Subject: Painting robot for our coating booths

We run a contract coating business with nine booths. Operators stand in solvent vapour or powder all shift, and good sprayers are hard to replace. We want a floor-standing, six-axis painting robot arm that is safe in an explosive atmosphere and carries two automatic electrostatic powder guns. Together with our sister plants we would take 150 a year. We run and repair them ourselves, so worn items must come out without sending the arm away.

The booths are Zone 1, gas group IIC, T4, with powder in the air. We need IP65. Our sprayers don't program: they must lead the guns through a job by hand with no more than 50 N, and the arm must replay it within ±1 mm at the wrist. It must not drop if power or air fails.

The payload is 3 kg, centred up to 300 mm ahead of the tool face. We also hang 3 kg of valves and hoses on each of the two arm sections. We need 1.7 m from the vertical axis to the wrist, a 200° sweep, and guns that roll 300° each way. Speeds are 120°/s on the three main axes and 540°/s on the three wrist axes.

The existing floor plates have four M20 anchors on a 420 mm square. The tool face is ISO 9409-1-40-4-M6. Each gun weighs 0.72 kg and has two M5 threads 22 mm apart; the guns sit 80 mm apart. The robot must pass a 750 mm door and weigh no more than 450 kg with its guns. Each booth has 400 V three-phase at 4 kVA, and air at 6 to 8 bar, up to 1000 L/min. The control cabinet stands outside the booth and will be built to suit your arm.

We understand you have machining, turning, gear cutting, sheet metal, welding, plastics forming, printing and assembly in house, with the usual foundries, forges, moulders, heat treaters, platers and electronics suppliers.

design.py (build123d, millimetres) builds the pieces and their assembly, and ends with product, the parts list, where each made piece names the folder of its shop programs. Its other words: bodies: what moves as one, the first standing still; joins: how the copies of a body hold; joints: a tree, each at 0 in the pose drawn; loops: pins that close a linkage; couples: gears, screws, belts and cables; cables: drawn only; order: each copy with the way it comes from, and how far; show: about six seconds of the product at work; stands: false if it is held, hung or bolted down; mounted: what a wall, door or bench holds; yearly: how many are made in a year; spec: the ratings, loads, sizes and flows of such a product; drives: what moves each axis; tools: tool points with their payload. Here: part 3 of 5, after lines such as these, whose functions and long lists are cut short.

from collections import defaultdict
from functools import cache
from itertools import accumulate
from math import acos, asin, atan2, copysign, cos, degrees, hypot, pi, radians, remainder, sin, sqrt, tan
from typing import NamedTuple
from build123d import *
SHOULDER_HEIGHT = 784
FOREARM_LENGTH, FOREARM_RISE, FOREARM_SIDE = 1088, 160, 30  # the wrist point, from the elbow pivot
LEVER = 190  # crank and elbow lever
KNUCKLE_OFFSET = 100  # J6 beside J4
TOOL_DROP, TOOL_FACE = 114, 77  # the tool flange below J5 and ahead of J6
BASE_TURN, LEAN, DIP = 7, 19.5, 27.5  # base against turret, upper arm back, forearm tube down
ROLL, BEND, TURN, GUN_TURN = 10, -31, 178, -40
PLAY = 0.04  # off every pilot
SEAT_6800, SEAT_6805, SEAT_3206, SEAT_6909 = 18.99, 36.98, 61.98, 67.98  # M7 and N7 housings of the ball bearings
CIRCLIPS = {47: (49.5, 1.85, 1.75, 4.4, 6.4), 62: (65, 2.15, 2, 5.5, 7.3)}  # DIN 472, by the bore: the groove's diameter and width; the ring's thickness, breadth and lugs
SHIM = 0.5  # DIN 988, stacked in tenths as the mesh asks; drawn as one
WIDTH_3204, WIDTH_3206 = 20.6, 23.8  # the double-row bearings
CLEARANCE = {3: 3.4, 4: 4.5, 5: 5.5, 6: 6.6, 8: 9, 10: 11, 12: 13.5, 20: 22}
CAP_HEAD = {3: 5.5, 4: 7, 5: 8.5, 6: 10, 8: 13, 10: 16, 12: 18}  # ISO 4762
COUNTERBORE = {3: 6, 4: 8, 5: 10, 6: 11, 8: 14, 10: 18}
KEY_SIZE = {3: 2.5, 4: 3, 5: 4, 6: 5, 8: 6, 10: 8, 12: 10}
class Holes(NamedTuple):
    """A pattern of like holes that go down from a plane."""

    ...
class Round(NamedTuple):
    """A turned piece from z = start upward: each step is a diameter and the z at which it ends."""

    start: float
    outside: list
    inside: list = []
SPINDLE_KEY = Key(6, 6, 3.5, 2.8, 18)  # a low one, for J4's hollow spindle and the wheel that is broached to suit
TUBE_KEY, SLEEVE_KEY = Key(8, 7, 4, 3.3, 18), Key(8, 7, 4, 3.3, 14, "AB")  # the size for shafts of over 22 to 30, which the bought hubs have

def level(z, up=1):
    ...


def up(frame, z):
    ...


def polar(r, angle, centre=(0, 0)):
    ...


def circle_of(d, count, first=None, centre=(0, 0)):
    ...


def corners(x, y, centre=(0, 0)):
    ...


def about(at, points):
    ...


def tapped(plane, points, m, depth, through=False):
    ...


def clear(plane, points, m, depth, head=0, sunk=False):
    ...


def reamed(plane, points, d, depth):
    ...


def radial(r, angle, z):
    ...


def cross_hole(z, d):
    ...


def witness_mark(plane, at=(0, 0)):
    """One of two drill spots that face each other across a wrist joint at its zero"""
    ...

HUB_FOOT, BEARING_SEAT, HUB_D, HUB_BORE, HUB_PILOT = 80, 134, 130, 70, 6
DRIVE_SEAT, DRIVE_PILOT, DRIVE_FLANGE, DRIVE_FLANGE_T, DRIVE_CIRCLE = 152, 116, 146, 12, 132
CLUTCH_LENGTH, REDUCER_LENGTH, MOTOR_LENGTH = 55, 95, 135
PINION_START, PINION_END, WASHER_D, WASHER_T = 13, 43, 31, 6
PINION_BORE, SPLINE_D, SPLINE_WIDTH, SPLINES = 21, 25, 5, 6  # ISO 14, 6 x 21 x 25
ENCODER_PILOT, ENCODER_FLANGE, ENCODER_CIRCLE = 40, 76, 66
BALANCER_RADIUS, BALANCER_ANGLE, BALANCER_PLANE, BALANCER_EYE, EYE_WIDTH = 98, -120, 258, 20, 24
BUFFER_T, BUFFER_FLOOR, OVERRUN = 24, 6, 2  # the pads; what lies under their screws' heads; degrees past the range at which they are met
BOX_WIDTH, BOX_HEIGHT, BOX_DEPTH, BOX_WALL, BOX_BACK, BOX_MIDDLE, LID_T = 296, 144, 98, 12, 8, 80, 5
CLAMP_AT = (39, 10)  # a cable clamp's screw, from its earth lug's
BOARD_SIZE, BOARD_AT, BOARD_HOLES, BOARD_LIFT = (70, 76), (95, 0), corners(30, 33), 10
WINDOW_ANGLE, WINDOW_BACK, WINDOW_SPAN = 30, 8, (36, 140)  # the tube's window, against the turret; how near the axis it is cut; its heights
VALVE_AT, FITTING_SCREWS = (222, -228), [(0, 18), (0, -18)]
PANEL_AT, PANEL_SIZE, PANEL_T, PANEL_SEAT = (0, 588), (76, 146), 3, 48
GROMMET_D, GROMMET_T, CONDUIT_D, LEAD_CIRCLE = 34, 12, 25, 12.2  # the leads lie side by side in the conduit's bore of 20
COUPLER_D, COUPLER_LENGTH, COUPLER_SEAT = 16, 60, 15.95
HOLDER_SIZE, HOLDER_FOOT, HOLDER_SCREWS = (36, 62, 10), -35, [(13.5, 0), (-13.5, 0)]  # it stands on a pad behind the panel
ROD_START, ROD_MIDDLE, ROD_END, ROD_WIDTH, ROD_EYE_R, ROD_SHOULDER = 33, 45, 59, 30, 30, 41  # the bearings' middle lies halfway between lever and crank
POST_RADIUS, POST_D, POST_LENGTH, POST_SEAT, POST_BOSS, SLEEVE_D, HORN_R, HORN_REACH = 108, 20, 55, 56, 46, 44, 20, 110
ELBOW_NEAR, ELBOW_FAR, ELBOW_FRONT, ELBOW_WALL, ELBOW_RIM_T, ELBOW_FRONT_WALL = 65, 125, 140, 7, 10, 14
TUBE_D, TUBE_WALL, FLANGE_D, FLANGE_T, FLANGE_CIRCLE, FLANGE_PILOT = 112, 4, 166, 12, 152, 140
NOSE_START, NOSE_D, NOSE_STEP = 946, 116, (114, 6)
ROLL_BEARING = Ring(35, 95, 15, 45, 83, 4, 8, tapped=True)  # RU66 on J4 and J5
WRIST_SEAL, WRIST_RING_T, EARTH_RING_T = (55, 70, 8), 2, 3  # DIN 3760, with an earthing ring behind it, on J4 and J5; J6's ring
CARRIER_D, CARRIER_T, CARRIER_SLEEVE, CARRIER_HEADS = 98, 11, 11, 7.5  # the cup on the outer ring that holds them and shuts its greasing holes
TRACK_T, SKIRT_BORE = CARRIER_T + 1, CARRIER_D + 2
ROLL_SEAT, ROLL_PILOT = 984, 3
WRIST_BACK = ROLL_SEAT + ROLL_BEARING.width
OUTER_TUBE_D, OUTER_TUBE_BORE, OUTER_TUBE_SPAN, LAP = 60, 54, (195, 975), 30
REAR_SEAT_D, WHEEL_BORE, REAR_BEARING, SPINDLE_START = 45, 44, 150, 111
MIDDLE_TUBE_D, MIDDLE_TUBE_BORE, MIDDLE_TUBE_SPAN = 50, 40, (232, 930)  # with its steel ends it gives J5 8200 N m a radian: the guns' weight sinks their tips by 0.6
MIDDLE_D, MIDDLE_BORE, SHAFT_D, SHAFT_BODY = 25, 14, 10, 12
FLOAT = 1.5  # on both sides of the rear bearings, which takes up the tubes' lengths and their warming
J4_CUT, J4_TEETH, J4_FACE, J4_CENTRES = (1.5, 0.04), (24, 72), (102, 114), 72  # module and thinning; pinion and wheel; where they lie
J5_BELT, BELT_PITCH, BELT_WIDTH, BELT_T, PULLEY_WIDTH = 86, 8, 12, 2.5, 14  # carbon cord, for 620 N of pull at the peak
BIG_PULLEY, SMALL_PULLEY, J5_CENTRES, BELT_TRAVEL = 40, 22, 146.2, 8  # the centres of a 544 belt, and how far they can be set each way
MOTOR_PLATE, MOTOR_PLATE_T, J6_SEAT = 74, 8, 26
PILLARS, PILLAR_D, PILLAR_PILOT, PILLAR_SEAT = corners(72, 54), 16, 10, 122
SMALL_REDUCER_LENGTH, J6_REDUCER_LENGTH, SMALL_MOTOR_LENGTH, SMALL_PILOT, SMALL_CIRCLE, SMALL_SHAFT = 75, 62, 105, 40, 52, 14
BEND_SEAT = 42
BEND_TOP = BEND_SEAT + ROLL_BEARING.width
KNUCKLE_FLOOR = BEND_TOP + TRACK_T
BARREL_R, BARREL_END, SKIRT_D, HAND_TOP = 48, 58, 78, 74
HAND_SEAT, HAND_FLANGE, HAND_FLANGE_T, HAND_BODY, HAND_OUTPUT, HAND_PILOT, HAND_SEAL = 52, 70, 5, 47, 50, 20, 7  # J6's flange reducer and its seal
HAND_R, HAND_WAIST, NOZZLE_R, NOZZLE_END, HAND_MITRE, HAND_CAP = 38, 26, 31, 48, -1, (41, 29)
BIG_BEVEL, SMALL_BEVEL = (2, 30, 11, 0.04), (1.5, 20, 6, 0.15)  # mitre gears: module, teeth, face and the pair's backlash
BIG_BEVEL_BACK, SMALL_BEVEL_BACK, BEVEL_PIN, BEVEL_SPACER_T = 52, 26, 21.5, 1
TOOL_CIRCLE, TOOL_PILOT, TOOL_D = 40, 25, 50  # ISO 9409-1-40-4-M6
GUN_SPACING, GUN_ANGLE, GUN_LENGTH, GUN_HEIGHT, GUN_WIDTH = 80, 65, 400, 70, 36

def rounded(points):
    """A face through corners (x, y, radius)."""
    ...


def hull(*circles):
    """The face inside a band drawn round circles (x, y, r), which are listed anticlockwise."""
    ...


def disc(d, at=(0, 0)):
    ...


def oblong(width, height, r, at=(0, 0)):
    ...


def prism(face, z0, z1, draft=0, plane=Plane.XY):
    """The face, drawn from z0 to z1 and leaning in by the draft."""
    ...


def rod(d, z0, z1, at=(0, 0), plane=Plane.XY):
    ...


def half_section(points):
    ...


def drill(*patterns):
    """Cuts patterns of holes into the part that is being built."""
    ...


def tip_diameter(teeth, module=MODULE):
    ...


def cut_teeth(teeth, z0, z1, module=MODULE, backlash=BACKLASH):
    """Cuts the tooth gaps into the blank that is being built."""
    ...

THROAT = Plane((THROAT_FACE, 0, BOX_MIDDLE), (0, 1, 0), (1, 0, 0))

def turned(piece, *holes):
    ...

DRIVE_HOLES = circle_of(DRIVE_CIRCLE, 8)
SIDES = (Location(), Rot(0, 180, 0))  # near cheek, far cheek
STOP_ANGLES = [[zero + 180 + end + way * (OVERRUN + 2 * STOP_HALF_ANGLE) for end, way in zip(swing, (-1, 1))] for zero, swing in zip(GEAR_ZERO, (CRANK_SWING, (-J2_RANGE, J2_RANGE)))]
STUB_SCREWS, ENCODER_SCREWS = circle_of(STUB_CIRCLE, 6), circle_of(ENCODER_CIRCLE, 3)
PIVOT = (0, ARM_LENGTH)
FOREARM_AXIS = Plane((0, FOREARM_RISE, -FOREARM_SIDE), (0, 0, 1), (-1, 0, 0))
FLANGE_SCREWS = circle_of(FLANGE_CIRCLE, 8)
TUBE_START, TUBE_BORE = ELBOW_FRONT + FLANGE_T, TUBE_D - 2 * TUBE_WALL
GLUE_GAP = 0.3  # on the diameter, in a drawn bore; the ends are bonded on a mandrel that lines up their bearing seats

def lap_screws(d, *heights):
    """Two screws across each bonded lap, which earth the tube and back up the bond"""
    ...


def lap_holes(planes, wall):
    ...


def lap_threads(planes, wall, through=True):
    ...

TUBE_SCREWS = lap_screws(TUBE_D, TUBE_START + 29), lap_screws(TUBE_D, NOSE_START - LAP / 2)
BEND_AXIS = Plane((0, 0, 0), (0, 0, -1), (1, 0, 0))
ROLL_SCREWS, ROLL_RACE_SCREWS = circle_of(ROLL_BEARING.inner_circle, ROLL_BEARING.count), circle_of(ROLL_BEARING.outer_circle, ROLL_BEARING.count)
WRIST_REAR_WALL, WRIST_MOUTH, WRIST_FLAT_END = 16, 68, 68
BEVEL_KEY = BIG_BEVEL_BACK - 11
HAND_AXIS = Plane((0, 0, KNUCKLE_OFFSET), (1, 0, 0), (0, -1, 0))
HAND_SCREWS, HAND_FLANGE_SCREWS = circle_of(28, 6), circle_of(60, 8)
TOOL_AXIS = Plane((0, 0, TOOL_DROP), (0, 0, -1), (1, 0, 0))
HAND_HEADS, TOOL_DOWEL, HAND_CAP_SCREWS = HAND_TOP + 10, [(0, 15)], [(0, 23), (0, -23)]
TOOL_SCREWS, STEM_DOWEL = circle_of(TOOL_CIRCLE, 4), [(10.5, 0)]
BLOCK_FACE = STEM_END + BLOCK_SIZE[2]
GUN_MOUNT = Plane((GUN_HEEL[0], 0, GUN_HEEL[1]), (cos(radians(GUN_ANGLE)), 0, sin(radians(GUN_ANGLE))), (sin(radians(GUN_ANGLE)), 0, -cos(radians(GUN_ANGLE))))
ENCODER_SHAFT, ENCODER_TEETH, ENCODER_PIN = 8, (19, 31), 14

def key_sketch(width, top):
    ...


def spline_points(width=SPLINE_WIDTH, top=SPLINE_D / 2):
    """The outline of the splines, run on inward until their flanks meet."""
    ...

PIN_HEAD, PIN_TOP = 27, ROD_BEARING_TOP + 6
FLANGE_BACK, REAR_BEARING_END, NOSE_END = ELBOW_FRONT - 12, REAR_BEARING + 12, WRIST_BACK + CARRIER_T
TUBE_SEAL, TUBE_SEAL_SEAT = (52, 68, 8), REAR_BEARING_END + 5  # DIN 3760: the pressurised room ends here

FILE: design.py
O_RING, O_RING_AT = (137, 2), ELBOW_FRONT - 4.5  # bore and cord: squeezed by a quarter
FLANGE = Round(FLANGE_BACK, [(FLANGE_PILOT - 3 * PLAY, O_RING_AT - 1.5), (O_RING[0], O_RING_AT + 1.5), (FLANGE_PILOT - 3 * PLAY, ELBOW_FRONT), (FLANGE_D, TUBE_START), (TUBE_BORE - GLUE_GAP, TUBE_START + 38)],
               [(84, REAR_BEARING), (SEAT_6909, REAR_BEARING_END), (63, TUBE_SEAL_SEAT), (TUBE_SEAL[1], TUBE_SEAL_SEAT + TUBE_SEAL[2] + 1), (92, TUBE_START + 38)])
FLANGE_HOLES = [clear(level(TUBE_START), FLANGE_SCREWS, 6, FLANGE_T), *lap_threads(TUBE_SCREWS[0], TUBE_WALL)]
NOSE = Round(NOSE_START - LAP, [(TUBE_BORE - GLUE_GAP, NOSE_START), (NOSE_STEP[0], NOSE_START + NOSE_STEP[1]), (NOSE_D, NOSE_END)], [(94, ROLL_SEAT - 16), (70, ROLL_SEAT), (ROLL_BEARING.outer, ROLL_SEAT + ROLL_PILOT), (CARRIER_D + 0.4, NOSE_END)])
NOSE_HOLES = [tapped(level(ROLL_SEAT), ROLL_RACE_SCREWS, 4, 12.5), *lap_threads(TUBE_SCREWS[1], TUBE_WALL), witness_mark(radial(NOSE_D / 2, 270, NOSE_END - 3))]
OUTER_TUBE_WALL = (OUTER_TUBE_D - OUTER_TUBE_BORE) / 2
OUTER_TUBE_SCREWS = lap_screws(OUTER_TUBE_D, OUTER_TUBE_SPAN[0] + LAP / 2), lap_screws(OUTER_TUBE_D, OUTER_TUBE_SPAN[1] - LAP / 2)
OUTER_TUBE_HOLES = lap_holes(OUTER_TUBE_SCREWS[0] + OUTER_TUBE_SCREWS[1], OUTER_TUBE_WALL)
J4_WHEEL_END = REAR_BEARING - 2 * FLOAT
REAR_SPINDLE = Round(SPINDLE_START, [(WHEEL_BORE - PLAY, J4_WHEEL_END), (REAR_SEAT_D, REAR_BEARING_END + FLOAT), (TUBE_SEAL[0], OUTER_TUBE_SPAN[0] - 4), (OUTER_TUBE_D, OUTER_TUBE_SPAN[0]), (OUTER_TUBE_BORE - GLUE_GAP, OUTER_TUBE_SPAN[0] + LAP)],
                     [(SEAT_6805, SPINDLE_START + 7), (33, REAR_BEARING_END + 5), (45, OUTER_TUBE_SPAN[0] + LAP)])
REAR_SPINDLE_HOLES = lap_threads(OUTER_TUBE_SCREWS[0], OUTER_TUBE_WALL)
FRONT_SPINDLE = Round(OUTER_TUBE_SPAN[1] - LAP, [(OUTER_TUBE_BORE - GLUE_GAP, OUTER_TUBE_SPAN[1]), (OUTER_TUBE_D, ROLL_SEAT), (ROLL_BEARING.bore - PLAY / 2, ROLL_SEAT + 6)], [(30, ROLL_SEAT + 6)])
FRONT_SPINDLE_HOLES = [clear(level(ROLL_SEAT), ROLL_SCREWS[::2], 4, ROLL_SEAT - FRONT_SPINDLE.start), *lap_threads(OUTER_TUBE_SCREWS[1], OUTER_TUBE_WALL, False)]
WRIST_HUB_FLANGE, WRIST_HUB_END, MIDDLE_END = WRIST_BACK + TRACK_T + WRIST_REAR_WALL, FOREARM_LENGTH - BIG_BEVEL_BACK, FOREARM_LENGTH - SMALL_BEVEL_BACK
WRIST_HUB = Round(WRIST_BACK - 6, [(ROLL_BEARING.bore - PLAY / 2, WRIST_HUB_FLANGE), (56, WRIST_HUB_END)], [(30, WRIST_HUB_END - 7), (SEAT_6805, WRIST_HUB_END)])
WRIST_HUB_HOLES = [clear(level(WRIST_HUB_END), ROLL_SCREWS, 4, WRIST_HUB_END - WRIST_HUB_FLANGE)]
SEAL_TRACK = Round(WRIST_BACK, [(WRIST_SEAL[0], WRIST_BACK + TRACK_T)], [(ROLL_BEARING.bore, WRIST_BACK + TRACK_T)])
SEAL_TRACK_HOLES = clear(level(WRIST_BACK + TRACK_T), ROLL_SCREWS, 4, TRACK_T)
SEAL_CARRIER = Round(-CARRIER_SLEEVE, [(CARRIER_D, CARRIER_T)], [(ROLL_BEARING.outer + 2 * PLAY, 0), (WRIST_SEAL[1] - 4, CARRIER_T - WRIST_SEAL[2] - WRIST_RING_T), (WRIST_SEAL[1], CARRIER_T)])
SEAL_CARRIER_HOLES = clear(level(CARRIER_T), ROLL_RACE_SCREWS, 4, CARRIER_T, head=CARRIER_HEADS)
MIDDLE_TUBE_WALL, MIDDLE_PLUG, MIDDLE_COLLAR = (MIDDLE_TUBE_D - MIDDLE_TUBE_BORE) / 2, MIDDLE_TUBE_BORE - GLUE_GAP, 44
MIDDLE_TUBE_SCREWS = lap_screws(MIDDLE_TUBE_D, MIDDLE_TUBE_SPAN[0] + LAP / 2), lap_screws(MIDDLE_TUBE_D, MIDDLE_TUBE_SPAN[1] - LAP / 2)
MIDDLE_TUBE_HOLES = lap_holes(MIDDLE_TUBE_SCREWS[0] + MIDDLE_TUBE_SCREWS[1], MIDDLE_TUBE_WALL)
PULLEY_JOURNAL = Round(J5_BELT, [(MIDDLE_D, SPINDLE_START + 7 + FLOAT), (28, SPINDLE_START + 12), (31, MIDDLE_TUBE_SPAN[0] - 4), (MIDDLE_COLLAR, MIDDLE_TUBE_SPAN[0]), (MIDDLE_PLUG, MIDDLE_TUBE_SPAN[0] + LAP)],
                       [(SEAT_6800, J5_BELT + 5), (MIDDLE_BORE, MIDDLE_TUBE_SPAN[0]), (29, MIDDLE_TUBE_SPAN[0] + LAP)])
BEVEL_JOURNAL = Round(MIDDLE_TUBE_SPAN[1] - LAP, [(MIDDLE_PLUG, MIDDLE_TUBE_SPAN[1]), (MIDDLE_COLLAR, MIDDLE_TUBE_SPAN[1] + 4), (28, WRIST_HUB_END - 7), (MIDDLE_D, MIDDLE_END)],
                      [(29, MIDDLE_TUBE_SPAN[1]), (MIDDLE_BORE, MIDDLE_END - 5), (SEAT_6800, MIDDLE_END)])
PULLEY_JOURNAL_HOLES, BEVEL_JOURNAL_HOLES = (lap_threads(planes, MIDDLE_TUBE_WALL) for planes in MIDDLE_TUBE_SCREWS)
SHAFT_START, COUPLING_JAWS, COUPLING_PIN, JAW_GAP = 12, (62, 72), 78, 1.5
INNER_SHAFT_END, CROSS_SHAFT_END = FOREARM_LENGTH - COUPLING_JAWS[1], KNUCKLE_OFFSET - SHAFT_START
INNER_SHAFT = Round(SHAFT_START, [(SHAFT_D, SMALL_BEVEL_BACK + 5), (SHAFT_BODY, FOREARM_LENGTH - J5_BELT - 5 - FLOAT), (SHAFT_D, INNER_SHAFT_END)])
SLEEVE_END, SLEEVE_NOSE = KNUCKLE_OFFSET - SMALL_BEVEL_BACK, 30
CROSS_SLEEVE = Round(SMALL_BEVEL_BACK, [(SLEEVE_NOSE, BEND_SEAT), (ROLL_BEARING.bore - PLAY / 2, BEND_TOP), (WRIST_SEAL[0], KNUCKLE_FLOOR), (ROLL_BEARING.bore - PLAY / 2, SLEEVE_END)],
                     [(SEAT_6800, SMALL_BEVEL_BACK + 5), (14, SLEEVE_END - 5), (SEAT_6800, SLEEVE_END)])
CROSS_SLEEVE_HOLES = [clear(level(KNUCKLE_FLOOR), ROLL_SCREWS, 4, TRACK_T)]
INNER_SHAFT_HOLES = [cross_hole(BEVEL_PIN, SHAFT_D), cross_hole(FOREARM_LENGTH - COUPLING_PIN, SHAFT_D)]
CROSS_SHAFT_HOLES = [cross_hole(BEVEL_PIN, SHAFT_D), cross_hole(KNUCKLE_OFFSET - BEVEL_PIN, SHAFT_D)]
J4_KEYWAY, SLEEVE_KEYWAY = (SPINDLE_KEY, WHEEL_BORE, SPINDLE_START + 17), (SLEEVE_KEY, SLEEVE_NOSE, (SMALL_BEVEL_BACK + BEND_SEAT) / 2)  # the key, its shaft and its middle
PULLEY_KEYWAY, BEVEL_KEYWAY = (TUBE_KEY, MIDDLE_D, SPINDLE_START - 10), (TUBE_KEY, MIDDLE_D, FOREARM_LENGTH - BEVEL_KEY)


def grub_hole(d, z, bore, angle=0):
    """For the set screw that keeps a hub on its key."""
    return tapped(radial(d / 2, angle, z), [(0, 0)], 5, (d - bore) / 2, True)


J4_WHEEL = Round(J4_FACE[0], [(tip_diameter(J4_TEETH[1], J4_CUT[0]), J4_FACE[1]), (64, J4_WHEEL_END)], [(WHEEL_BORE, J4_WHEEL_END)])
J4_PINION = Round(J5_BELT, [(30, J4_FACE[0]), (tip_diameter(J4_TEETH[0], J4_CUT[0]), J4_FACE[1])], [(SMALL_SHAFT, J4_FACE[1])])
J4_WHEEL_KEYWAY, J4_PINION_KEYWAY = (SPINDLE_KEY.width, WHEEL_BORE / 2 + SPINDLE_KEY.rise), (5, SMALL_SHAFT / 2 + 2.3)
J4_WHEEL_GRUB, J4_PINION_GRUB = grub_hole(64, FLANGE_BACK - 4, WHEEL_BORE), grub_hole(30, J5_BELT + 8, SMALL_SHAFT)
PLATE_FRONT = MOTOR_PLATE + MOTOR_PLATE_T
PILLAR = Round(PLATE_FRONT - 2.5, [(PILLAR_PILOT - PLAY, PLATE_FRONT), (PILLAR_D, PILLAR_SEAT), (PILLAR_PILOT - PLAY, PILLAR_SEAT + 5)])
PILLAR_HOLES = [tapped(level(PILLAR.start, -1), [(0, 0)], 6, 13), tapped(level(PILLAR_SEAT + 5), [(0, 0)], 6, 14)]
SMALL_SCREWS, SLOT_SCREWS, LANTERN_PILOT = circle_of(SMALL_CIRCLE, 4), circle_of(70, 4), 38
LANTERN = Round(J6_SEAT, [(62, MOTOR_PLATE), (LANTERN_PILOT - PLAY, MOTOR_PLATE + 4)], [(SMALL_PILOT, J6_SEAT + 4), (33, MOTOR_PLATE + 4)])
LANTERN_HOLES = [clear(level(MOTOR_PLATE), SMALL_SCREWS, 5, MOTOR_PLATE - J6_SEAT)]
J4_MOTOR_AT, J5_MOTOR_AT = (-J4_CENTRES, 0), (J5_CENTRES, 0)  # J5's stands out into the deep cover
REDUCER_SLOTS, SLOT_WIDTH, PLATE_NOZZLE, PLATE_EARTH, PLATE_SWITCH = about(J5_MOTOR_AT, SLOT_SCREWS), 6, (0, -47), (-40, -50), (72, 0)

PLATE_HOLES = [clear(level(PLATE_FRONT), SMALL_SCREWS + about(J4_MOTOR_AT, SMALL_SCREWS), 5, MOTOR_PLATE_T, head=4), clear(level(PLATE_FRONT), PILLARS, 6, MOTOR_PLATE_T)._replace(bore=(PILLAR_PILOT, 3)),
               tapped(level(PLATE_FRONT), [PLATE_NOZZLE, PLATE_EARTH], 6, MOTOR_PLATE_T, True), tapped(level(PLATE_FRONT), about(PLATE_SWITCH, FITTING_SCREWS), 4, MOTOR_PLATE_T, True)]
TOOL_BACK = NOZZLE_END - TOOL_FACE
TOOL_FLANGE = Round(TOOL_BACK - 6, [(20 - PLAY, TOOL_BACK), (42, TOOL_BACK + 11), (28, -8), (TOOL_D, 0)], [(CLEARANCE[8], -14), (COUNTERBORE[8], -5), (TOOL_PILOT, 0)])
TOOL_FLANGE_HOLES = [tapped(level(0), TOOL_SCREWS, 6, 8, True), reamed(level(0), [(TOOL_CIRCLE / 2, 0)], 6, 8),
                     reamed(level(TOOL_BACK, -1), [polar(TOOL_DOWEL[0][1], GUN_TURN - 90)], 4, 6)]


def make_forearm_flange():
    return turned(FLANGE, *FLANGE_HOLES)


def make_forearm_nose():
    return turned(NOSE, *NOSE_HOLES)


def make_outer_drive_tube():
    with BuildPart() as part:
        extrude(level(OUTER_TUBE_SPAN[0]) * disc(OUTER_TUBE_D).cut(disc(OUTER_TUBE_BORE)), OUTER_TUBE_SPAN[1] - OUTER_TUBE_SPAN[0])
        drill(*OUTER_TUBE_HOLES)
    return part.part


def keyway_length(size):
    """A square-ended key's keyway runs on out of the shaft."""
    return size.length + size.width * (size.form == "AB")


def keyed_shaft(piece, keyway, *holes):
    size, d, z = keyway
    length = keyway_length(size)
    with BuildPart() as part:
        revolve(half_section(piece), Axis.Z)
        add(prism(oblong(length, size.width, size.width / 2), -size.depth, 0, plane=radial(d / 2, 0, z - (length - size.length) / 2)), mode=Mode.SUBTRACT)
        drill(*holes)
    return part.part


def make_rear_spindle():
    return keyed_shaft(REAR_SPINDLE, J4_KEYWAY, *REAR_SPINDLE_HOLES)


def j4_gear(blank, teeth, keyway, grub):
    with BuildPart() as part:
        revolve(half_section(blank), Axis.Z)
        cut_teeth(teeth, *J4_FACE, *J4_CUT)
        add(prism(key_sketch(*keyway), blank.start, blank.outside[-1][1]), mode=Mode.SUBTRACT)
        drill(grub)
    return part.part


def make_j4_wheel():
    return j4_gear(J4_WHEEL, J4_TEETH[1], J4_WHEEL_KEYWAY, J4_WHEEL_GRUB)


def make_j4_pinion():
    return j4_gear(J4_PINION, J4_TEETH[0], J4_PINION_KEYWAY, J4_PINION_GRUB)


def make_front_spindle():
    return turned(FRONT_SPINDLE, *FRONT_SPINDLE_HOLES)


def make_wrist_hub():
    return turned(WRIST_HUB, *WRIST_HUB_HOLES)


def make_seal_track():
    return turned(SEAL_TRACK, SEAL_TRACK_HOLES)


def make_seal_carrier():
    return turned(SEAL_CARRIER, SEAL_CARRIER_HOLES)


def make_middle_drive_tube():
    with BuildPart() as part:
        extrude(level(MIDDLE_TUBE_SPAN[0]) * disc(MIDDLE_TUBE_D).cut(disc(MIDDLE_TUBE_BORE)), MIDDLE_TUBE_SPAN[1] - MIDDLE_TUBE_SPAN[0])
        drill(*MIDDLE_TUBE_HOLES)
    return part.part


def make_pulley_journal():
    return keyed_shaft(PULLEY_JOURNAL, PULLEY_KEYWAY, *PULLEY_JOURNAL_HOLES)


def make_bevel_journal():
    return keyed_shaft(BEVEL_JOURNAL, BEVEL_KEYWAY, *BEVEL_JOURNAL_HOLES)


def bevel_spacer_sketch():
    return disc(29).cut(disc(MIDDLE_D + 0.3)).face()


def make_bevel_spacer():
    """Keeps the shims off the bearing's outer ring"""
    with BuildPart() as part:
        extrude(bevel_spacer_sketch(), BEVEL_SPACER_T)
    return part.part


def make_inner_drive_shaft():
    return turned(INNER_SHAFT, *INNER_SHAFT_HOLES)


def make_cross_shaft():
    with BuildPart() as part:
        extrude(level(SHAFT_START) * disc(SHAFT_D), CROSS_SHAFT_END - SHAFT_START)
        drill(*CROSS_SHAFT_HOLES)
    return part.part


def make_cross_sleeve():
    return keyed_shaft(CROSS_SLEEVE, SLEEVE_KEYWAY, *CROSS_SLEEVE_HOLES)


def make_pillar():
    return turned(PILLAR, *PILLAR_HOLES)


def make_lantern():
    return turned(LANTERN, *LANTERN_HOLES)


def motor_plate_sketch():
    (x, y), (end, side) = PILLARS[0], REDUCER_SLOTS[0]
    return hull((end + BELT_TRAVEL, side, 10), (x, y, 10), (-x, y, 10), (*J4_MOTOR_AT, 35), (-x, -y, 10), (x, -y, 10), (end + BELT_TRAVEL, -side, 10))


def belt_slot(width, at):
    """Lets J5's reducer slide until the belt is taut."""
    return oblong(width + 2 * BELT_TRAVEL, width, width / 2, at)


def make_motor_plate():
    with BuildPart() as part:
        add(prism(motor_plate_sketch(), MOTOR_PLATE, PLATE_FRONT))
        openings = [disc(LANTERN_PILOT), disc(SMALL_PILOT, J4_MOTOR_AT), belt_slot(SMALL_PILOT + 0.1, J5_MOTOR_AT), *(belt_slot(SLOT_WIDTH, at) for at in REDUCER_SLOTS)]
        add([prism(face, MOTOR_PLATE, PLATE_FRONT) for face in openings], mode=Mode.SUBTRACT)
        drill(*PLATE_HOLES)
    return part.part


def make_tool_flange():
    return turned(TOOL_FLANGE, *TOOL_FLANGE_HOLES)


# ================================================================ interface board
BOARD_T = 1.6


def make_interface_board():
    with BuildPart() as part:
        extrude(oblong(*BOARD_SIZE, 0), BOARD_T)
        drill(Holes(level(BOARD_T), BOARD_HOLES, 3.2, BOARD_T))
    return part.part


# ================================================================ bought: standard parts
def screw(m, length, head, socket):
    with BuildPart() as part:
        revolve(half_section([(0, -length), (m / 2 - 0.4, -length), (m / 2, 0.4 - length), *head]), Axis.Z)
        with BuildSketch(Plane.XY.offset(head[-1][1])):
            RegularPolygon(socket / 2, 6, major_radius=False)
        extrude(amount=-0.4 * m, mode=Mode.SUBTRACT)
    return part.part


@cache
def cap_screw(m, length):
    r = CAP_HEAD[m] / 2
    return screw(m, length, [(m / 2, 0), (r, 0), (r, 0.9 * m), (r - 0.1 * m, m), (0, m)], KEY_SIZE[m])


@cache
def button_screw(m, length):
    r = 0.95 * m
    return screw(m, length, [(m / 2, 0), (r, 0), (r, 0.08 * m), (0.8 * r, 0.33 * m), (0.42 * r, 0.55 * m), (0, 0.55 * m)], 0.6 * m)


@cache
def sunk_screw(m, length):
    return screw(m, length, [(m / 2, -0.62 * m), (1.12 * m, 0), (0, 0)], 0.62 * m)


@cache
def set_screw(m, length):
    return screw(m, length, [(m / 2, 0), (0, 0)], m / 2)


@cache
def dowel(d, length):
    return turned([(0, 0), (0.4 * d, 0), (d / 2, 0.1 * d), (d / 2, length - 0.1 * d), (0.4 * d, length), (0, length)])


@cache
def coiled_pin(d, length):
    """It springs against its hole, so it is drawn a little into it; its turns are drawn as one wall"""
    r = (d + PLAY) / 2
    return turned([(d / 4, 0), (0.45 * d, 0), (r, 0.1 * d), (r, length - 0.1 * d), (0.45 * d, length), (d / 4, length)])


def ring(bore, outer, z0, z1):
    return turned([(bore / 2, z0), (outer / 2, z0), (outer / 2, z1), (bore / 2, z1)])


def hexagon(across, z0, z1):
    return prism(rounded(circle_of(across / cos(radians(30)), 6, 0)), z0, z1)


def nut(m, across, height):
    with BuildPart() as part:
        add(hexagon(across, 0, height))
        add(rod(m, 0, height), mode=Mode.SUBTRACT)
    return part.part


def circlip(bore):
    groove, _, thickness, breadth, lug = CIRCLIPS[bore]
    r, gap = groove / 2, 18
    with BuildPart() as part:
        with BuildSketch():
            Circle(r)
            add([disc(groove - 1.6 * breadth, (breadth / 5, 0)), rounded([(0, 0), polar(groove, -gap), polar(groove, gap)])], mode=Mode.SUBTRACT)
            with Locations(*(polar(r - lug / 2 - 0.1, way * gap) for way in (1, -1))):
                Circle(lug / 2 - 0.1)
                Circle(1.25, mode=Mode.SUBTRACT)
        extrude(amount=thickness)
    return part.part


def make_o_ring():
    with BuildPart() as part:
        Torus(sum(O_RING) / 2, O_RING[1] / 2)
    return part.part


BALL_BEARINGS = {"3206": (30, 41, 62, WIDTH_3206), "3204": (20, 27.5, 47, WIDTH_3204), "6805": (25, 28.8, 37, 7), "6800": (10, 12.9, 19, 5), "6909": (45, 52, 68, 12)}


@cache
def ball_ring(size, outer):
    bore, land, outside, width = BALL_BEARINGS[size]
    return turned(Round(0, [(outside if outer else land, width)], [(land + 0.6 if outer else bore, width)]))


def inner_ring_holes(bearing):
    points, top = circle_of(bearing.inner_circle, bearing.count), level(bearing.width)
    return tapped(top, points, bearing.screw, bearing.width, True) if bearing.tapped else clear(top, points, bearing.screw, bearing.width)


@cache
def roller_ring(bearing, outer):
    middle = (bearing.inner_circle + bearing.outer_circle) / 2
    if outer:
        holes = clear(level(bearing.width), circle_of(bearing.outer_circle, bearing.count), bearing.screw, bearing.width, head=bearing.screw + 0.5)
        return turned(Round(0, [(bearing.outer, bearing.width)], [(middle + 0.5, bearing.width)]), holes)
    return turned(Round(0, [(middle - 0.5, bearing.width)], [(bearing.bore, bearing.width)]), inner_ring_holes(bearing))


def lip_seal(shaft, bore, width):
    outer, lip, s = bore / 2, shaft / 2, (bore - shaft) / 10
    return turned([(outer, 0), (outer, width), (outer - s, width), (outer - s, width / 4), (lip + 4 * s / 3, width / 4), (lip + s, 3 * width / 4), (lip - 0.3, 2 * width / 3), (lip + s / 2, 0)])


HAND_RING, ROD_RING = (HAND_OUTPUT, HAND_FLANGE), (PIN_HEAD, ROD_SHOULDER, 1.5)


def earthing_ring(shaft, bore, width):
    """Its conductive fibres bear on both sides of a joint, so that the charge doesn't depend on the bearing's grease."""
    return ring(shaft - 0.4, bore + 0.4, 0, width)


def parallel_key(size):
    half, r = size.length / 2, size.width / 2
    with BuildPart() as part:
        extrude(rounded([(x, y, r * (x > 0 or size.form == "A")) for x, y in corners(half, r)]), size.height)
    return part.part


def buffer_pad(length, width):
    with BuildPart() as part:
        extrude(oblong(length, width, 2), BUFFER_T)
        drill(clear(level(BUFFER_T), [(0, 0)], 5, BUFFER_T, head=BUFFER_T - BUFFER_FLOOR))
    return part.part


def make_elbow_buffer():
    return ring(POST_D - 0.6, SLEEVE_D, POST_SEAT, HUB_FOOT)


def make_grommet():
    """A ribbed rubber cuff that is opened along one side to go round the conduit, grips its corrugations and takes up the cored hole's scatter"""
    ribs = [(GROMMET_D + (2 if k % 2 else -0.5), (k + 1) * GROMMET_T / 6 - GROMMET_T) for k in range(6)]
    return turned(Round(-GROMMET_T, [*ribs, (GROMMET_D + 6, 2)], [(CONDUIT_D - 0.5, 2)]))


# ================================================================ bought: drives; z = 0 is the mounting face, the shaft points to +z
class Servo(NamedTuple):
    square: float
    length: float
    pilot: float
    circle: float
    screw: int
    shaft: float
    rotor: float


MAIN_SERVO, WRIST_SERVO = Servo(80, MOTOR_LENGTH, 70, 90, 5, 19, 44), Servo(60, SMALL_MOTOR_LENGTH, 50, 70, 4, 14, 32)
SERVO_FLANGE, SERVO_SHAFT, PLUG_BACK, PLUG_HEIGHT = 8, 28, 42, 14
REDUCER_SCREWS, REDUCER_PILOT, REDUCER_REACH = circle_of(100, 4, 0), 80, 35
HUB_CLAMP = Plane((8, 19.5, -35), (0, 1, 0), (1, 0, 0))  # under the head of the screw that draws the clutch's slit hub onto the reducer's splines
HUB_CLAMP_THREAD = tapped(HUB_CLAMP.offset(-9), [(0, 0)], 8, 32, True)
CLUTCH_HOLES = [clear(level(DRIVE_FLANGE_T), DRIVE_HOLES, 6, DRIVE_FLANGE_T, head=6.5), tapped(level(-CLUTCH_LENGTH, -1), REDUCER_SCREWS, 6, 12)]
CLUTCH_SHAFT_END = PINION_END - WASHER_T - 0.5
CLUTCH_SHAFT_HOLES = [tapped(level(CLUTCH_SHAFT_END), [(0, 0)], 8, 16)]


def keyed(d, z0, z1, play=0):
    """A shaft with its parallel key, or with play the bore for it."""
    width = 6 if d > 17 else 5
    return rod(d + play, z0, z1).fuse(prism(key_sketch(width + play - 0.02, d / 2 + 0.4 * width + 4 * play), z0, z1))


def servo_case(s):
    half = s.square / 2
    with BuildPart() as part:
        add([prism(oblong(s.square, s.square, 4), -SERVO_FLANGE, 0), rod(s.pilot - PLAY, 0, 3), rod(s.square - 6, -s.length, 28 - s.length)])
        add(prism(oblong(s.square, s.square, 0) & Rot(0, 0, 45) * oblong(s.circle - 10, s.circle - 10, 0), 28 - s.length, -SERVO_FLANGE))
        add(prism(oblong(22, PLUG_HEIGHT, 0, (0, half + PLUG_HEIGHT / 2)), PLUG_BACK - s.length - 12, PLUG_BACK - s.length + 12))
        add([rod(s.rotor + 1, 44 - s.length, -14), rod(s.shaft + 0.2, 10 - s.length, 3)], mode=Mode.SUBTRACT)
        drill(clear(level(0), circle_of(s.circle, 4), s.screw, SERVO_FLANGE))
    return part.part


def servo_rotor(s):
    with BuildPart() as part:
        add([rod(s.shaft, 10.2 - s.length, 5), rod(s.rotor, 44.2 - s.length, -14.2), keyed(s.shaft, 5, SERVO_SHAFT)])
    return part.part


def adapter_holes(s, length):
    return tapped(level(-length, -1), circle_of(s.circle, 4), s.screw, 10)


REDUCER_LENGTHS = {"Main": REDUCER_LENGTH, "J4": SMALL_REDUCER_LENGTH, "J5": SMALL_REDUCER_LENGTH, "J6": J6_REDUCER_LENGTH}


def wrist_reducer_holes(axis):
    front = tapped(level(0), SLOT_SCREWS, 5, SERVO_FLANGE, True) if axis == "J5" else tapped(level(0), SMALL_SCREWS, 5, 10)
    return adapter_holes(WRIST_SERVO, REDUCER_LENGTHS[axis]), front


def reducer_case(s, length, pilot, shaft_d, front=()):
    with BuildPart() as part:
        add([rod(s.square, 20 - length, 0), prism(oblong(s.square, s.square, 4), -length, 20 - length), rod(pilot - PLAY, 0, 3), *front])
        add([rod(s.pilot, -length, 3.5 - length), rod(s.shaft + 11, -length, 10 - length), rod(s.rotor + 1, 10 - length, -8), rod(shaft_d + 0.2, -8, 3)], mode=Mode.SUBTRACT)
    return part.part


def make_main_reducer_case():
    with BuildPart() as part:
        add(reducer_case(MAIN_SERVO, REDUCER_LENGTH, REDUCER_PILOT, SPLINE_D, [rod(DRIVE_PILOT - 2, -10, 0)]))
        drill(adapter_holes(MAIN_SERVO, REDUCER_LENGTH), clear(level(0), REDUCER_SCREWS, 6, 10))
    return part.part


def wrist_reducer_case(axis):
    flange = [prism(oblong(WRIST_SERVO.square, WRIST_SERVO.square, 4), -SERVO_FLANGE, 0)] if axis == "J5" else []
    with BuildPart() as part:
        add(reducer_case(WRIST_SERVO, REDUCER_LENGTHS[axis], SMALL_PILOT, SMALL_SHAFT, flange))
        drill(*wrist_reducer_holes(axis))
    return part.part


def reducer_input(s, length):
    with BuildPart() as part:
        add([rod(s.shaft + 10.8, 4 - length, 11 - length), rod(s.rotor, 10.2 - length, 36 - length)])
        add(keyed(s.shaft, 4 - length, SERVO_SHAFT + 1 - length, 0.04), mode=Mode.SUBTRACT)
    return part.part


def wrist_reducer_output(length, reach):
    with BuildPart() as part:
        add([rod(WRIST_SERVO.rotor, 36.3 - length, -8.2), rod(SMALL_SHAFT - PLAY / 2, -8.2, 8), keyed(SMALL_SHAFT - PLAY / 2, 8, reach)])
    return part.part


def splines(z0, z1, top=SPLINE_D / 2, play=0):
    return rod(PINION_BORE - 2 * play, z0, z1).fuse(prism(rounded(spline_points(SPLINE_WIDTH - play, top)), z0, z1))


def make_main_reducer_output():
    with BuildPart() as part:
        add([rod(MAIN_SERVO.rotor, 36.3 - REDUCER_LENGTH, -8.2), rod(SPLINE_D, -8.2, 4), splines(4, REDUCER_REACH, SPLINE_D / 2 - 0.3)])
    return part.part


# J6's last stage sits in the knuckle and carries the hand on its own bearing, so the long shaft and the mitre gears pass only a seventh of the torque.
HAND_BACK, HAND_FRONT = SMALL_BEVEL_BACK + 2, HAND_SEAT + HAND_FLANGE_T
HAND_OUTPUT_HOLES = tapped(level(HAND_TOP), HAND_SCREWS, 3, 8)


def make_hand_reducer_case():
    outline = Round(HAND_BACK, [(HAND_BODY - PLAY, HAND_SEAT), (HAND_FLANGE - 0.4, HAND_FRONT)], [(SHAFT_D + 0.2, HAND_BACK + 4), (36, HAND_FRONT)])
    return turned(outline, clear(level(HAND_FRONT), HAND_FLANGE_SCREWS, 3, HAND_FLANGE_T))


def make_hand_reducer_input():
    return turned(Round(SHAFT_START, [(SHAFT_D, HAND_BACK + 4.2), (24, HAND_BACK + 14)]), cross_hole(BEVEL_PIN, SHAFT_D))


def make_hand_reducer_output():
    return turned(Round(HAND_BACK + 14.3, [(35.8, HAND_FRONT + 0.2), (HAND_OUTPUT, HAND_TOP), (HAND_PILOT - PLAY / 2, HAND_TOP + 4)]), HAND_OUTPUT_HOLES)


def make_clutch_housing():
    outline = Round(-CLUTCH_LENGTH, [(DRIVE_PILOT - PLAY, 0), (DRIVE_FLANGE, DRIVE_FLANGE_T)], [(REDUCER_PILOT, 3.5 - CLUTCH_LENGTH), (44, -45), (71, 4), (30.4, DRIVE_FLANGE_T)])
    with BuildPart() as part:
        revolve(half_section(outline), Axis.Z)
        add(prism(oblong(34, 15, 7), 0, DRIVE_PILOT / 2, plane=HUB_CLAMP), mode=Mode.SUBTRACT)  # for the clamp screw's key
        drill(*CLUTCH_HOLES)
    return part.part


def make_clutch_shaft():
    """Its input hub is slit on one side, so that one screw takes all play out of the reducer's splines."""
    socket_end = REDUCER_REACH + 2 - CLUTCH_LENGTH
    with BuildPart() as part:
        add([rod(42, -50, -44.8), rod(70, -44.8, 3.8), rod(30, 3.8, PINION_START), splines(PINION_START, CLUTCH_SHAFT_END, SPLINE_D / 2 - 0.2, PLAY / 4)])
        add([splines(-50, socket_end), prism(oblong(2, 36, 0, (0, 18)), -50, socket_end), prism(oblong(72, 36, 0, (0, 18)), socket_end - 2, socket_end)], mode=Mode.SUBTRACT)
        add([rod(COUNTERBORE[8], 0, 30, plane=HUB_CLAMP), rod(CLEARANCE[8], -8, 0, plane=HUB_CLAMP)], mode=Mode.SUBTRACT)
        drill(*CLUTCH_SHAFT_HOLES, HUB_CLAMP_THREAD)
    return part.part


def make_encoder_case():
    outline = Round(-46, [(ENCODER_PILOT - PLAY, 0), (ENCODER_FLANGE, 4)], [(0, -30), (25, -6), (ENCODER_SHAFT + 0.2, 4)])
    return turned(outline, clear(level(4), ENCODER_SCREWS, 4, 4))


def make_encoder_shaft():
    return turned(Round(-29.8, [(24, -6.2), (ENCODER_SHAFT - PLAY / 2, ENCODER_TEETH[1] - 1)]), cross_hole(ENCODER_PIN, ENCODER_SHAFT))


CYLINDER_SPAN, CYLINDER_SIZE, CYLINDER_BORE, PISTON_ROD, PISTON_BACK = (30, 295), 115, 100, 25, 286
PORT_THREAD, PORT_DEPTH, PORT_BORE = 16, 12, 8
LOCK_PORT, SWITCH_PORT = (Plane((CYLINDER_SPAN[1] - 12.5, -CYLINDER_SIZE / 2, z), (1, 0, 0), (0, -1, 0)) for z in (22, -22))  # both on the rod's side
CYLINDER_PORTS = [tapped(port, [(0, 0)], PORT_THREAD, PORT_DEPTH) for port in (LOCK_PORT, SWITCH_PORT)]


def eye(reach):
    return prism(hull((0, 0, 20), (reach, 0, 12)).cut(disc(BALANCER_EYE)).face(), -EYE_WIDTH / 2, EYE_WIDTH / 2)


def make_balancer_barrel():
    start, end = CYLINDER_SPAN
    with BuildPart() as part:
        add([eye(start), prism(oblong(CYLINDER_SIZE, CYLINDER_SIZE, 16), start, start + 20, plane=Plane.YZ), prism(oblong(CYLINDER_SIZE, CYLINDER_SIZE, 16), end - 25, end, plane=Plane.YZ)])
        add(rod(CYLINDER_BORE + 8, start + 20, end - 25, plane=Plane.YZ))
        add([rod(9, start + 20, end - 25, at, Plane.YZ) for at in corners(46, 46)])
        add([rod(CYLINDER_BORE, start + 20, end - 25, plane=Plane.YZ), rod(PISTON_ROD + 0.1, end - 25, end, plane=Plane.YZ)], mode=Mode.SUBTRACT)
        for port in (LOCK_PORT, SWITCH_PORT):
            add([rod(PORT_BORE, -32, 0, plane=port), rod(PORT_BORE - 0.5, end - 26, port.origin.X, (port.origin.Y + 27, port.origin.Z), Plane.YZ)], mode=Mode.SUBTRACT)
        add(rod(PORT_BORE, start, start + 20, (-35, 0), Plane.YZ), mode=Mode.SUBTRACT)  # the other side breathes
        drill(*CYLINDER_PORTS)
    return part.part


def make_balancer_piston():
    with BuildPart() as part:
        add([eye(-25), rod(PISTON_ROD, 20 - PISTON_BACK, -23, plane=Plane.YZ), rod(CYLINDER_BORE - 0.1, -PISTON_BACK, 20 - PISTON_BACK, plane=Plane.YZ)])
    return part.part


def pulley_d(teeth):
    return BELT_PITCH * teeth / pi - 1.6


def grooves(teeth, z0, z1):
    return [rod(5, z0, z1, at) for at in circle_of(pulley_d(teeth) - 1.8, teeth)]


def keyway_bore(d, z0, z1):
    return rod(d + PLAY / 2, z0, z1).fuse(prism(key_sketch(TUBE_KEY.width, d / 2 + TUBE_KEY.rise), z0, z1))


BELT_END, J5_PULLEY_END = J5_BELT + PULLEY_WIDTH, SPINDLE_START - FLOAT
J5_PULLEY_GRUB, MOTOR_PULLEY_GRUB = grub_hole(pulley_d(BIG_PULLEY), BELT_END - 4, MIDDLE_D), grub_hole(30, BELT_END + 7, SMALL_SHAFT)
MOTOR_COUPLING_GRUB = grub_hole(30, COUPLING_JAWS[0] - 8, SMALL_SHAFT)
TUBE_BEVEL_GRUB, KNUCKLE_BEVEL_GRUB = grub_hole(42, BEVEL_KEY, MIDDLE_D), grub_hole(46, BEND_SEAT - 5.5, SLEEVE_NOSE)


def make_j5_pulley():
    with BuildPart() as part:
        add([rod(pulley_d(BIG_PULLEY), J5_BELT, BELT_END), rod(40, BELT_END, J5_PULLEY_END)])
        add([*grooves(BIG_PULLEY, J5_BELT, BELT_END), keyway_bore(MIDDLE_D, J5_BELT, J5_PULLEY_END)], mode=Mode.SUBTRACT)
        drill(J5_PULLEY_GRUB)
    return part.part


def make_motor_pulley():
    with BuildPart() as part:
        add([rod(60, J5_BELT - 1, J5_BELT), rod(pulley_d(SMALL_PULLEY), J5_BELT, BELT_END), rod(60, BELT_END, BELT_END + 1), rod(30, BELT_END + 1, BELT_END + 13)])
        add([*grooves(SMALL_PULLEY, J5_BELT, BELT_END), keyed(SMALL_SHAFT, J5_BELT - 1, BELT_END + 13, 0.04)], mode=Mode.SUBTRACT)
        drill(MOTOR_PULLEY_GRUB)
    return part.part


def make_timing_belt():
    def loop(by):
        return hull((0, 0, pulley_d(BIG_PULLEY) / 2 + by), (*J5_MOTOR_AT, pulley_d(SMALL_PULLEY) / 2 + by))

    with BuildPart() as part:
        extrude(level((J5_BELT + BELT_END - BELT_WIDTH) / 2) * loop(BELT_T).cut(loop(0.02)), BELT_WIDTH)
    return part.part


def jaws(first):
    # The spider's legs are drawn as part of the jaws
    return [prism(disc(30).cut(disc(18)) & rounded([(0, 0), polar(40, a + 0.2), polar(40, a + 89.8)]), COUPLING_JAWS[0] + JAW_GAP * bool(first), COUPLING_JAWS[1] - JAW_GAP * (not first)) for a in (first, first + 180)]


def make_shaft_coupling_hub():
    with BuildPart() as part:
        add([rod(30, COUPLING_JAWS[1], J5_BELT - FLOAT), *jaws(90)])
        add(rod(SHAFT_D + PLAY / 2, COUPLING_JAWS[1], J5_BELT), mode=Mode.SUBTRACT)
        drill(cross_hole(COUPLING_PIN, 30))
    return part.part


def make_motor_coupling_hub():
    with BuildPart() as part:
        add([rod(30, COUPLING_JAWS[0] - 16, COUPLING_JAWS[0]), *jaws(0)])
        add(keyed(SMALL_SHAFT, COUPLING_JAWS[0] - 16, COUPLING_JAWS[0], 0.04), mode=Mode.SUBTRACT)
        drill(MOTOR_COUPLING_GRUB)
    return part.part


def mitre_gear(size, shaft, hub, hole, key=True):
    """Straight mitre teeth about an apex at the origin, the first on +x, with the hub toward +z."""
    module, teeth, face, backlash = size
    bore = shaft + PLAY / 2
    cone, s = module * teeth / sqrt(2), sqrt(0.5)
    toe, base = 1 - face / cone, asin(s * cos(radians(20)))

    def flat(distance, height):
        return (cone + height) * s * distance, (cone - height) * s * distance

    def involute(slope):
        return acos(min(cos(slope) / cos(base), 1)) / sin(base) - acos(min(tan(base) / tan(slope), 1))

    def flank(distance, slope, side):
        """A point of a gap's spherical involute, on the back cone's tangent plane."""
        turn = side * (pi / 2 / teeth + backlash / 2 / module / teeth + involute(slope) - involute(pi / 4))
        ray = Vector(sin(slope) * cos(turn), sin(slope) * sin(turn), cos(slope))
        return ray * (distance * cone / ray.dot(Vector(s, 0, s)))

    def section(distance):
        root, top = (pi / 4 + atan2(k * module, cone) for k in (-1.2, 1.15))
        foot = max(root, base)
        sides = [[flank(distance, slope, side) for slope in (root, foot, (foot + top) / 2, top)] for side in (1, -1)]
        lines = [Edge.make_line(sides[0][k], sides[1][k]) for k in (0, -1)] + [Edge.make_line(*side[:2]) for side in sides if foot > root]
        return Wire(lines + [Edge.make_three_point_arc(*side[1:]) for side in sides])

    heel, tip = flat(1, -1.5 * module), flat(1, module)
    steps = [p for (d, z), z0 in zip(hub, [heel[1]] + [z for _, z in hub]) for p in ((d / 2, z0), (d / 2, z))]
    blank = [(bore / 2, flat(toe, -1.5 * module)[1]), flat(toe, -1.5 * module), flat(toe, module), tip, heel, *steps, (bore / 2, hub[-1][1])]
    gap = Solid.make_loft([section(toe - 0.02), section(1.02)], ruled=True)
    with BuildPart() as part:
        revolve(half_section(blank), Axis.Z)
        add([Rot(0, 0, (k + 0.5) * 360 / teeth) * gap for k in range(teeth)], mode=Mode.SUBTRACT)
        if key:
            add(prism(key_sketch(TUBE_KEY.width, shaft / 2 + TUBE_KEY.rise), 0, hub[-1][1]), mode=Mode.SUBTRACT)
        drill(hole)
    return part.part


def make_tube_bevel():
    return mitre_gear(BIG_BEVEL, MIDDLE_D, [(42, BIG_BEVEL_BACK - 5), (36, BIG_BEVEL_BACK - BEVEL_SPACER_T - SHIM)], TUBE_BEVEL_GRUB)


def make_knuckle_bevel():
    return mitre_gear(BIG_BEVEL, SLEEVE_NOSE, [(46, BEND_SEAT - SHIM)], KNUCKLE_BEVEL_GRUB)


def make_small_bevel():
    return mitre_gear(SMALL_BEVEL, SHAFT_D, [(20, SMALL_BEVEL_BACK - 1), (12.9, SMALL_BEVEL_BACK)], cross_hole(BEVEL_PIN, 20), key=False)


# ================================================================ bought: air and electrical fittings
FITTING_T, TERMINAL_SIZE, REGULATOR_SIZE = 30, (76, 48, 47), (50, 50, 75)
FITTING_HOLES = clear(level(FITTING_T), FITTING_SCREWS, 4, FITTING_T)


def make_valve_terminal():
    width, depth, height = TERMINAL_SIZE
    with BuildPart() as part:
        add(prism(oblong(width, depth, 2), 0, height))
        add([prism(oblong(10, 22, 1, (x, 0)), height, height + 22) for x in range(-24, 25, 12)])
        drill(clear(level(height), FITTING_SCREWS, 4, height))
    return part.part


def make_balancer_regulator():
    width, depth, height = REGULATOR_SIZE
    with BuildPart() as part:
        add([prism(oblong(width, depth, 3), 0, FITTING_T), prism(oblong(width, 22, 3), FITTING_T, height)])
        drill(FITTING_HOLES)
    return part.part


LOCK_HOSE, LOCK_PILOT, SWITCH_LEAD = (-24, 0, 14), (-16, 0, 36), (-18, 0, 46)  # where their lines end


def make_lock_valve():
    """A banjo with the hose's socket, and the pilot's above it."""
    with BuildPart() as part:
        add([rod(PORT_THREAD, 2 - PORT_DEPTH, 0), hexagon(22, 0, 4), rod(24, 4, 28), rod(16, 28, 42)])
        add([rod(d, x, 0, (y, z), Plane.YZ) for d, (x, y, z) in ((17, LOCK_HOSE), (9, LOCK_PILOT))])
        add(rod(PORT_BORE, 2 - PORT_DEPTH, LOCK_HOSE[2]), mode=Mode.SUBTRACT)
    return part.part

def make_balancer_switch():
    with BuildPart() as part:
        add([rod(PORT_THREAD, 2 - PORT_DEPTH, 0), hexagon(22, 0, 8), rod(27, 8, 54), rod(9, SWITCH_LEAD[0], 0, SWITCH_LEAD[1:], Plane.YZ)])
        add(rod(3, 2 - PORT_DEPTH, 4), mode=Mode.SUBTRACT)
    return part.part


def make_pressure_switch():
    with BuildPart() as part:
        add([prism(oblong(30, 48, 4), 0, FITTING_T), rod(24, FITTING_T, 46)])
        drill(FITTING_HOLES)
    return part.part


# Two stubs on a relief valve's inner end: one gives the pressure switch the outside air to compare with, the other takes the flow switch's lead.
REFERENCE_PORT, FLOW_PORT = (4, 13.5, -18), (-4, 13.5, -18)
ELBOW_REFERENCE_PORT, ELBOW_FLOW_PORT = (4, 9.8, -18), (-4, 9.8, -18)


def relief_valve(thread, head, bore, *stubs):
    """Its poppet is left out; the holed cap over the spark arrester keeps fingers off it"""
    with BuildPart() as part:
        revolve(half_section(Round(-12, [(thread, 0), (head, 14)], [(bore, 8), (bore + 6, 12), (bore / 3, 14)])), Axis.Z)
        drill(Holes(level(14), circle_of(0.85 * bore, 6), bore / 3, 3))
        add([rod(3, z, -11, (x, y)) for x, y, z in stubs])
    return part.part


NOZZLE_TOP, LUG_T, LUG_REACH, CLAMP_T, CLAMP_LIFT = 20, 2, 14, 2, 3.5


def make_purge_nozzle():
    with BuildPart() as part:
        add([rod(6, -7, 0), hexagon(12, 0, 6), rod(11, 6, NOZZLE_TOP)])
    return part.part


def make_earth_lug():
    with BuildPart() as part:
        extrude(hull((0, 0, 6), (LUG_REACH, 0, 5)).cut(disc(6.4)), LUG_T)
    return part.part


def make_cable_clamp():
    with BuildPart() as part:
        loop = (-CLAMP_AT[1], CLAMP_LIFT)
        add([prism(oblong(9, CLAMP_AT[1] + 5, 0, (0, (5 - CLAMP_AT[1]) / 2)), 0, CLAMP_T), rod(6.8, -4.5, 4.5, loop, Plane.YZ)])
        add([rod(CLEARANCE[4], 0, CLAMP_T), rod(4, -4.5, 4.5, loop, Plane.YZ)], mode=Mode.SUBTRACT)
    return part.part


def make_earth_stud():
    with BuildPart() as part:
        add([rod(6, -13, 10), hexagon(13, 0, 3)])
    return part.part


def make_purge_socket():
    with BuildPart() as part:
        add([rod(20, -BOX_WALL, 0), rod(30, 0, 8)])
        add(rod(18, 1, 8).cut(prism(key_sketch(2, 3).translate((7, 0)), 1, 8)), mode=Mode.SUBTRACT)
    return part.part


def make_lead_coupler():
    return turned(Round(-COUPLER_LENGTH / 2, [(COUPLER_D - 4, -22), (COUPLER_D, 22), (COUPLER_D - 4, COUPLER_LENGTH / 2)], [(7, COUPLER_LENGTH / 2)]))


def make_air_inlet():
    with BuildPart() as part:
        add([rod(20, -16, 0), hexagon(24, 0, 7), rod(18, 7, 20)])
        add(rod(12, -16, 20), mode=Mode.SUBTRACT)
    return part.part


def flange_socket(d, screws):
    with BuildPart() as part:
        add([prism(oblong(2 * screws + 12, 2 * screws + 12, 5), 0, 4), rod(d + 4, 4, 20), rod(d - 1, -20, 0)])
        add(rod(d - 4, 8, 20).cut(prism(key_sketch(3, 4).translate((d / 2 - 5, 0)), 8, 20)), mode=Mode.SUBTRACT)
        drill(clear(level(4), corners(screws, screws), 4, 4))
    return part.part


# ================================================================ where the links stand
BASE = Rot(0, 0, BASE_TURN)
BOX = BASE * THROAT.location
CABLE_TUBE = Rot(0, 0, WINDOW_ANGLE)
NEAR = Plane((0, 0, SHOULDER_HEIGHT), (1, 0, 0), (0, -1, 0)).location
FAR = NEAR * SIDES[1]
ARM = NEAR * Rot(0, 0, -LEAN)
ELBOW = ARM * Pos(*PIVOT) * Rot(0, 0, LEAN + DIP)
CRANK = NEAR * Rot(0, 0, DIP)
ROD = CRANK * Pos(LEVER, 0) * Rot(0, 0, -LEAN - DIP)
FOREARM = ELBOW * FOREARM_AXIS.location
ROLLED = FOREARM * Rot(0, 0, ROLL)
WRIST = ROLLED * Pos(0, 0, FOREARM_LENGTH)
KNUCKLE = WRIST * BEND_AXIS.location * Rot(0, 0, BEND)
HAND = KNUCKLE * HAND_AXIS.location * Rot(0, 0, TURN)
TOOL = HAND * TOOL_AXIS.location * Pos(0, 0, TOOL_FACE) * Rot(0, 0, GUN_TURN)
IN_CONDUIT = dict(zip(("J5", "J4", "purge", "J6", "earth"), (polar(LEAD_CIRCLE / 2, a) for a in (234, 306, 18, 90, 162)))) | {"elbow switches": (0, 0)}  # x and z in the upper arm
HOLDER = ARM * Pos(0, PANEL_AT[1] + HOLDER_SIZE[2] / 2, HOLDER_FOOT) * Rot(90, 0, 0)
GUNS = [TOOL * Pos(0, way * GUN_SPACING / 2, BLOCK_FACE) * Rot(180, 0, 0) * GUN_MOUNT.location.inverse() for way in (1, -1)]

# ================================================================ order of assembly
PLACES, BODIES, JOINS, JOINTS, COUPLES, LOOPS, DRIVES, STEPS = defaultdict(list), defaultdict(list), [], [], [], [], [], [[]]
FASTENERS = {}
# Screws are of class 10.9, with a locking patch on the thread. Machined faces that close the pressurised room or the wrist's grease, metal on
# metal, take anaerobic flange sealant, and the gears run in grease


def spot(frame, *at):
    return [round(v, 4) for v in (frame * Pos(*at)).position] if at else spot(frame, 0, 0, 0)


def way(frame, x=0, y=0, z=1):
    return [round(v, 6) for v in ((frame * Pos(x, y, z)).position - frame.position).normalized()]


def copy_of(piece, body, at):
    PLACES[piece].append(at)
    BODIES[body].append(name := f"{piece}-{len(PLACES[piece])}")
    return name


def step(copies, toward, travel):
    STEPS[-1].append({"put": copies, "from": toward, "travel": travel})


def put(piece, body, at, side=1, travel=80, toward=None):
    """One copy, which comes down its own z axis from that side."""
    step([name := copy_of(piece, body, at)], toward or way(at, z=side), travel)
    return name


def put_unit(at, *parts, side=1, travel=80):
    """The parts (piece, body, and a place of its own if it has one) of one bought unit, in one step."""
    step(names := [copy_of(piece, body, own[0] if own else at) for piece, body, *own in parts], way(at, z=side), travel)
    return names


def begin():
    STEPS.append([])


def end(name, toward, travel, first=None):
    """first: a short move that takes the group off its seat."""
    steps = STEPS.pop()
    STEPS[-1].append({"group": name, "steps": steps})
    if first:
        STEPS[-1].append({"put": ["@" + name], "path": [first, [travel * v for v in toward]]})
    else:
        step(["@" + name], toward, travel)


def fasten(kind, m, length, body, frame, points=((0, 0),), aside=None):
    """Screws that come down the frame's z axis; where there is no room above them, they first come in from aside(x, y)."""
    piece = f"{kind} M{m}x{length}"
    FASTENERS[piece] = {"Screw": "ISO4762", "Button screw": "ISO7380", "Sunk screw": "ISO10642", "Set screw": "ISO4026"}[kind] + f" M{m}x{length}"
    screws = [copy_of(piece, body, frame * Pos(*p)) for p in points]
    if aside:
        STEPS[-1] += [{"put": [name], "path": [[v * (length + 2) for v in way(frame)], [v * 300 for v in way(frame, *aside(*p), 0)]]} for name, p in zip(screws, points)]
    else:
        step(screws, way(frame), length + 5)


def grub(body, frame, hole, key_top, length):
    fasten("Set screw", hole.d, length, body, up(frame * hole.plane.location, key_top + length - hypot(hole.plane.origin.X, hole.plane.origin.Y)))


def key(body, frame, size, d, z, side=-1):
    """It is dropped into its keyway before the hub comes from that side. Gives the radius of its top."""
    at = frame * radial(d / 2 - size.depth, 0, z).location
    STEPS[-1].append({"put": [copy_of(size.name, body, at)], "path": [[v * (size.depth + 1) for v in way(at)], [v * 120 for v in way(frame, z=side)]]})
    return d / 2 - size.depth + size.height


def lap(body, frame, planes, length):
    for plane in planes:
        fasten("Sunk screw", 4, length, body, frame * plane.location)


def pin(d, length, body, at, into, side=1, coiled=False):
    piece = f"{'Coiled pin' if coiled else 'Dowel'} {d}x{length}"
    FASTENERS[piece] = f"{'heavy coiled spring pin ISO 8748' if coiled else 'ISO2338'} {d}x{length}"
    JOINS.append([name := put(piece, body, at, side, length + 5), into, "press"])
    return name
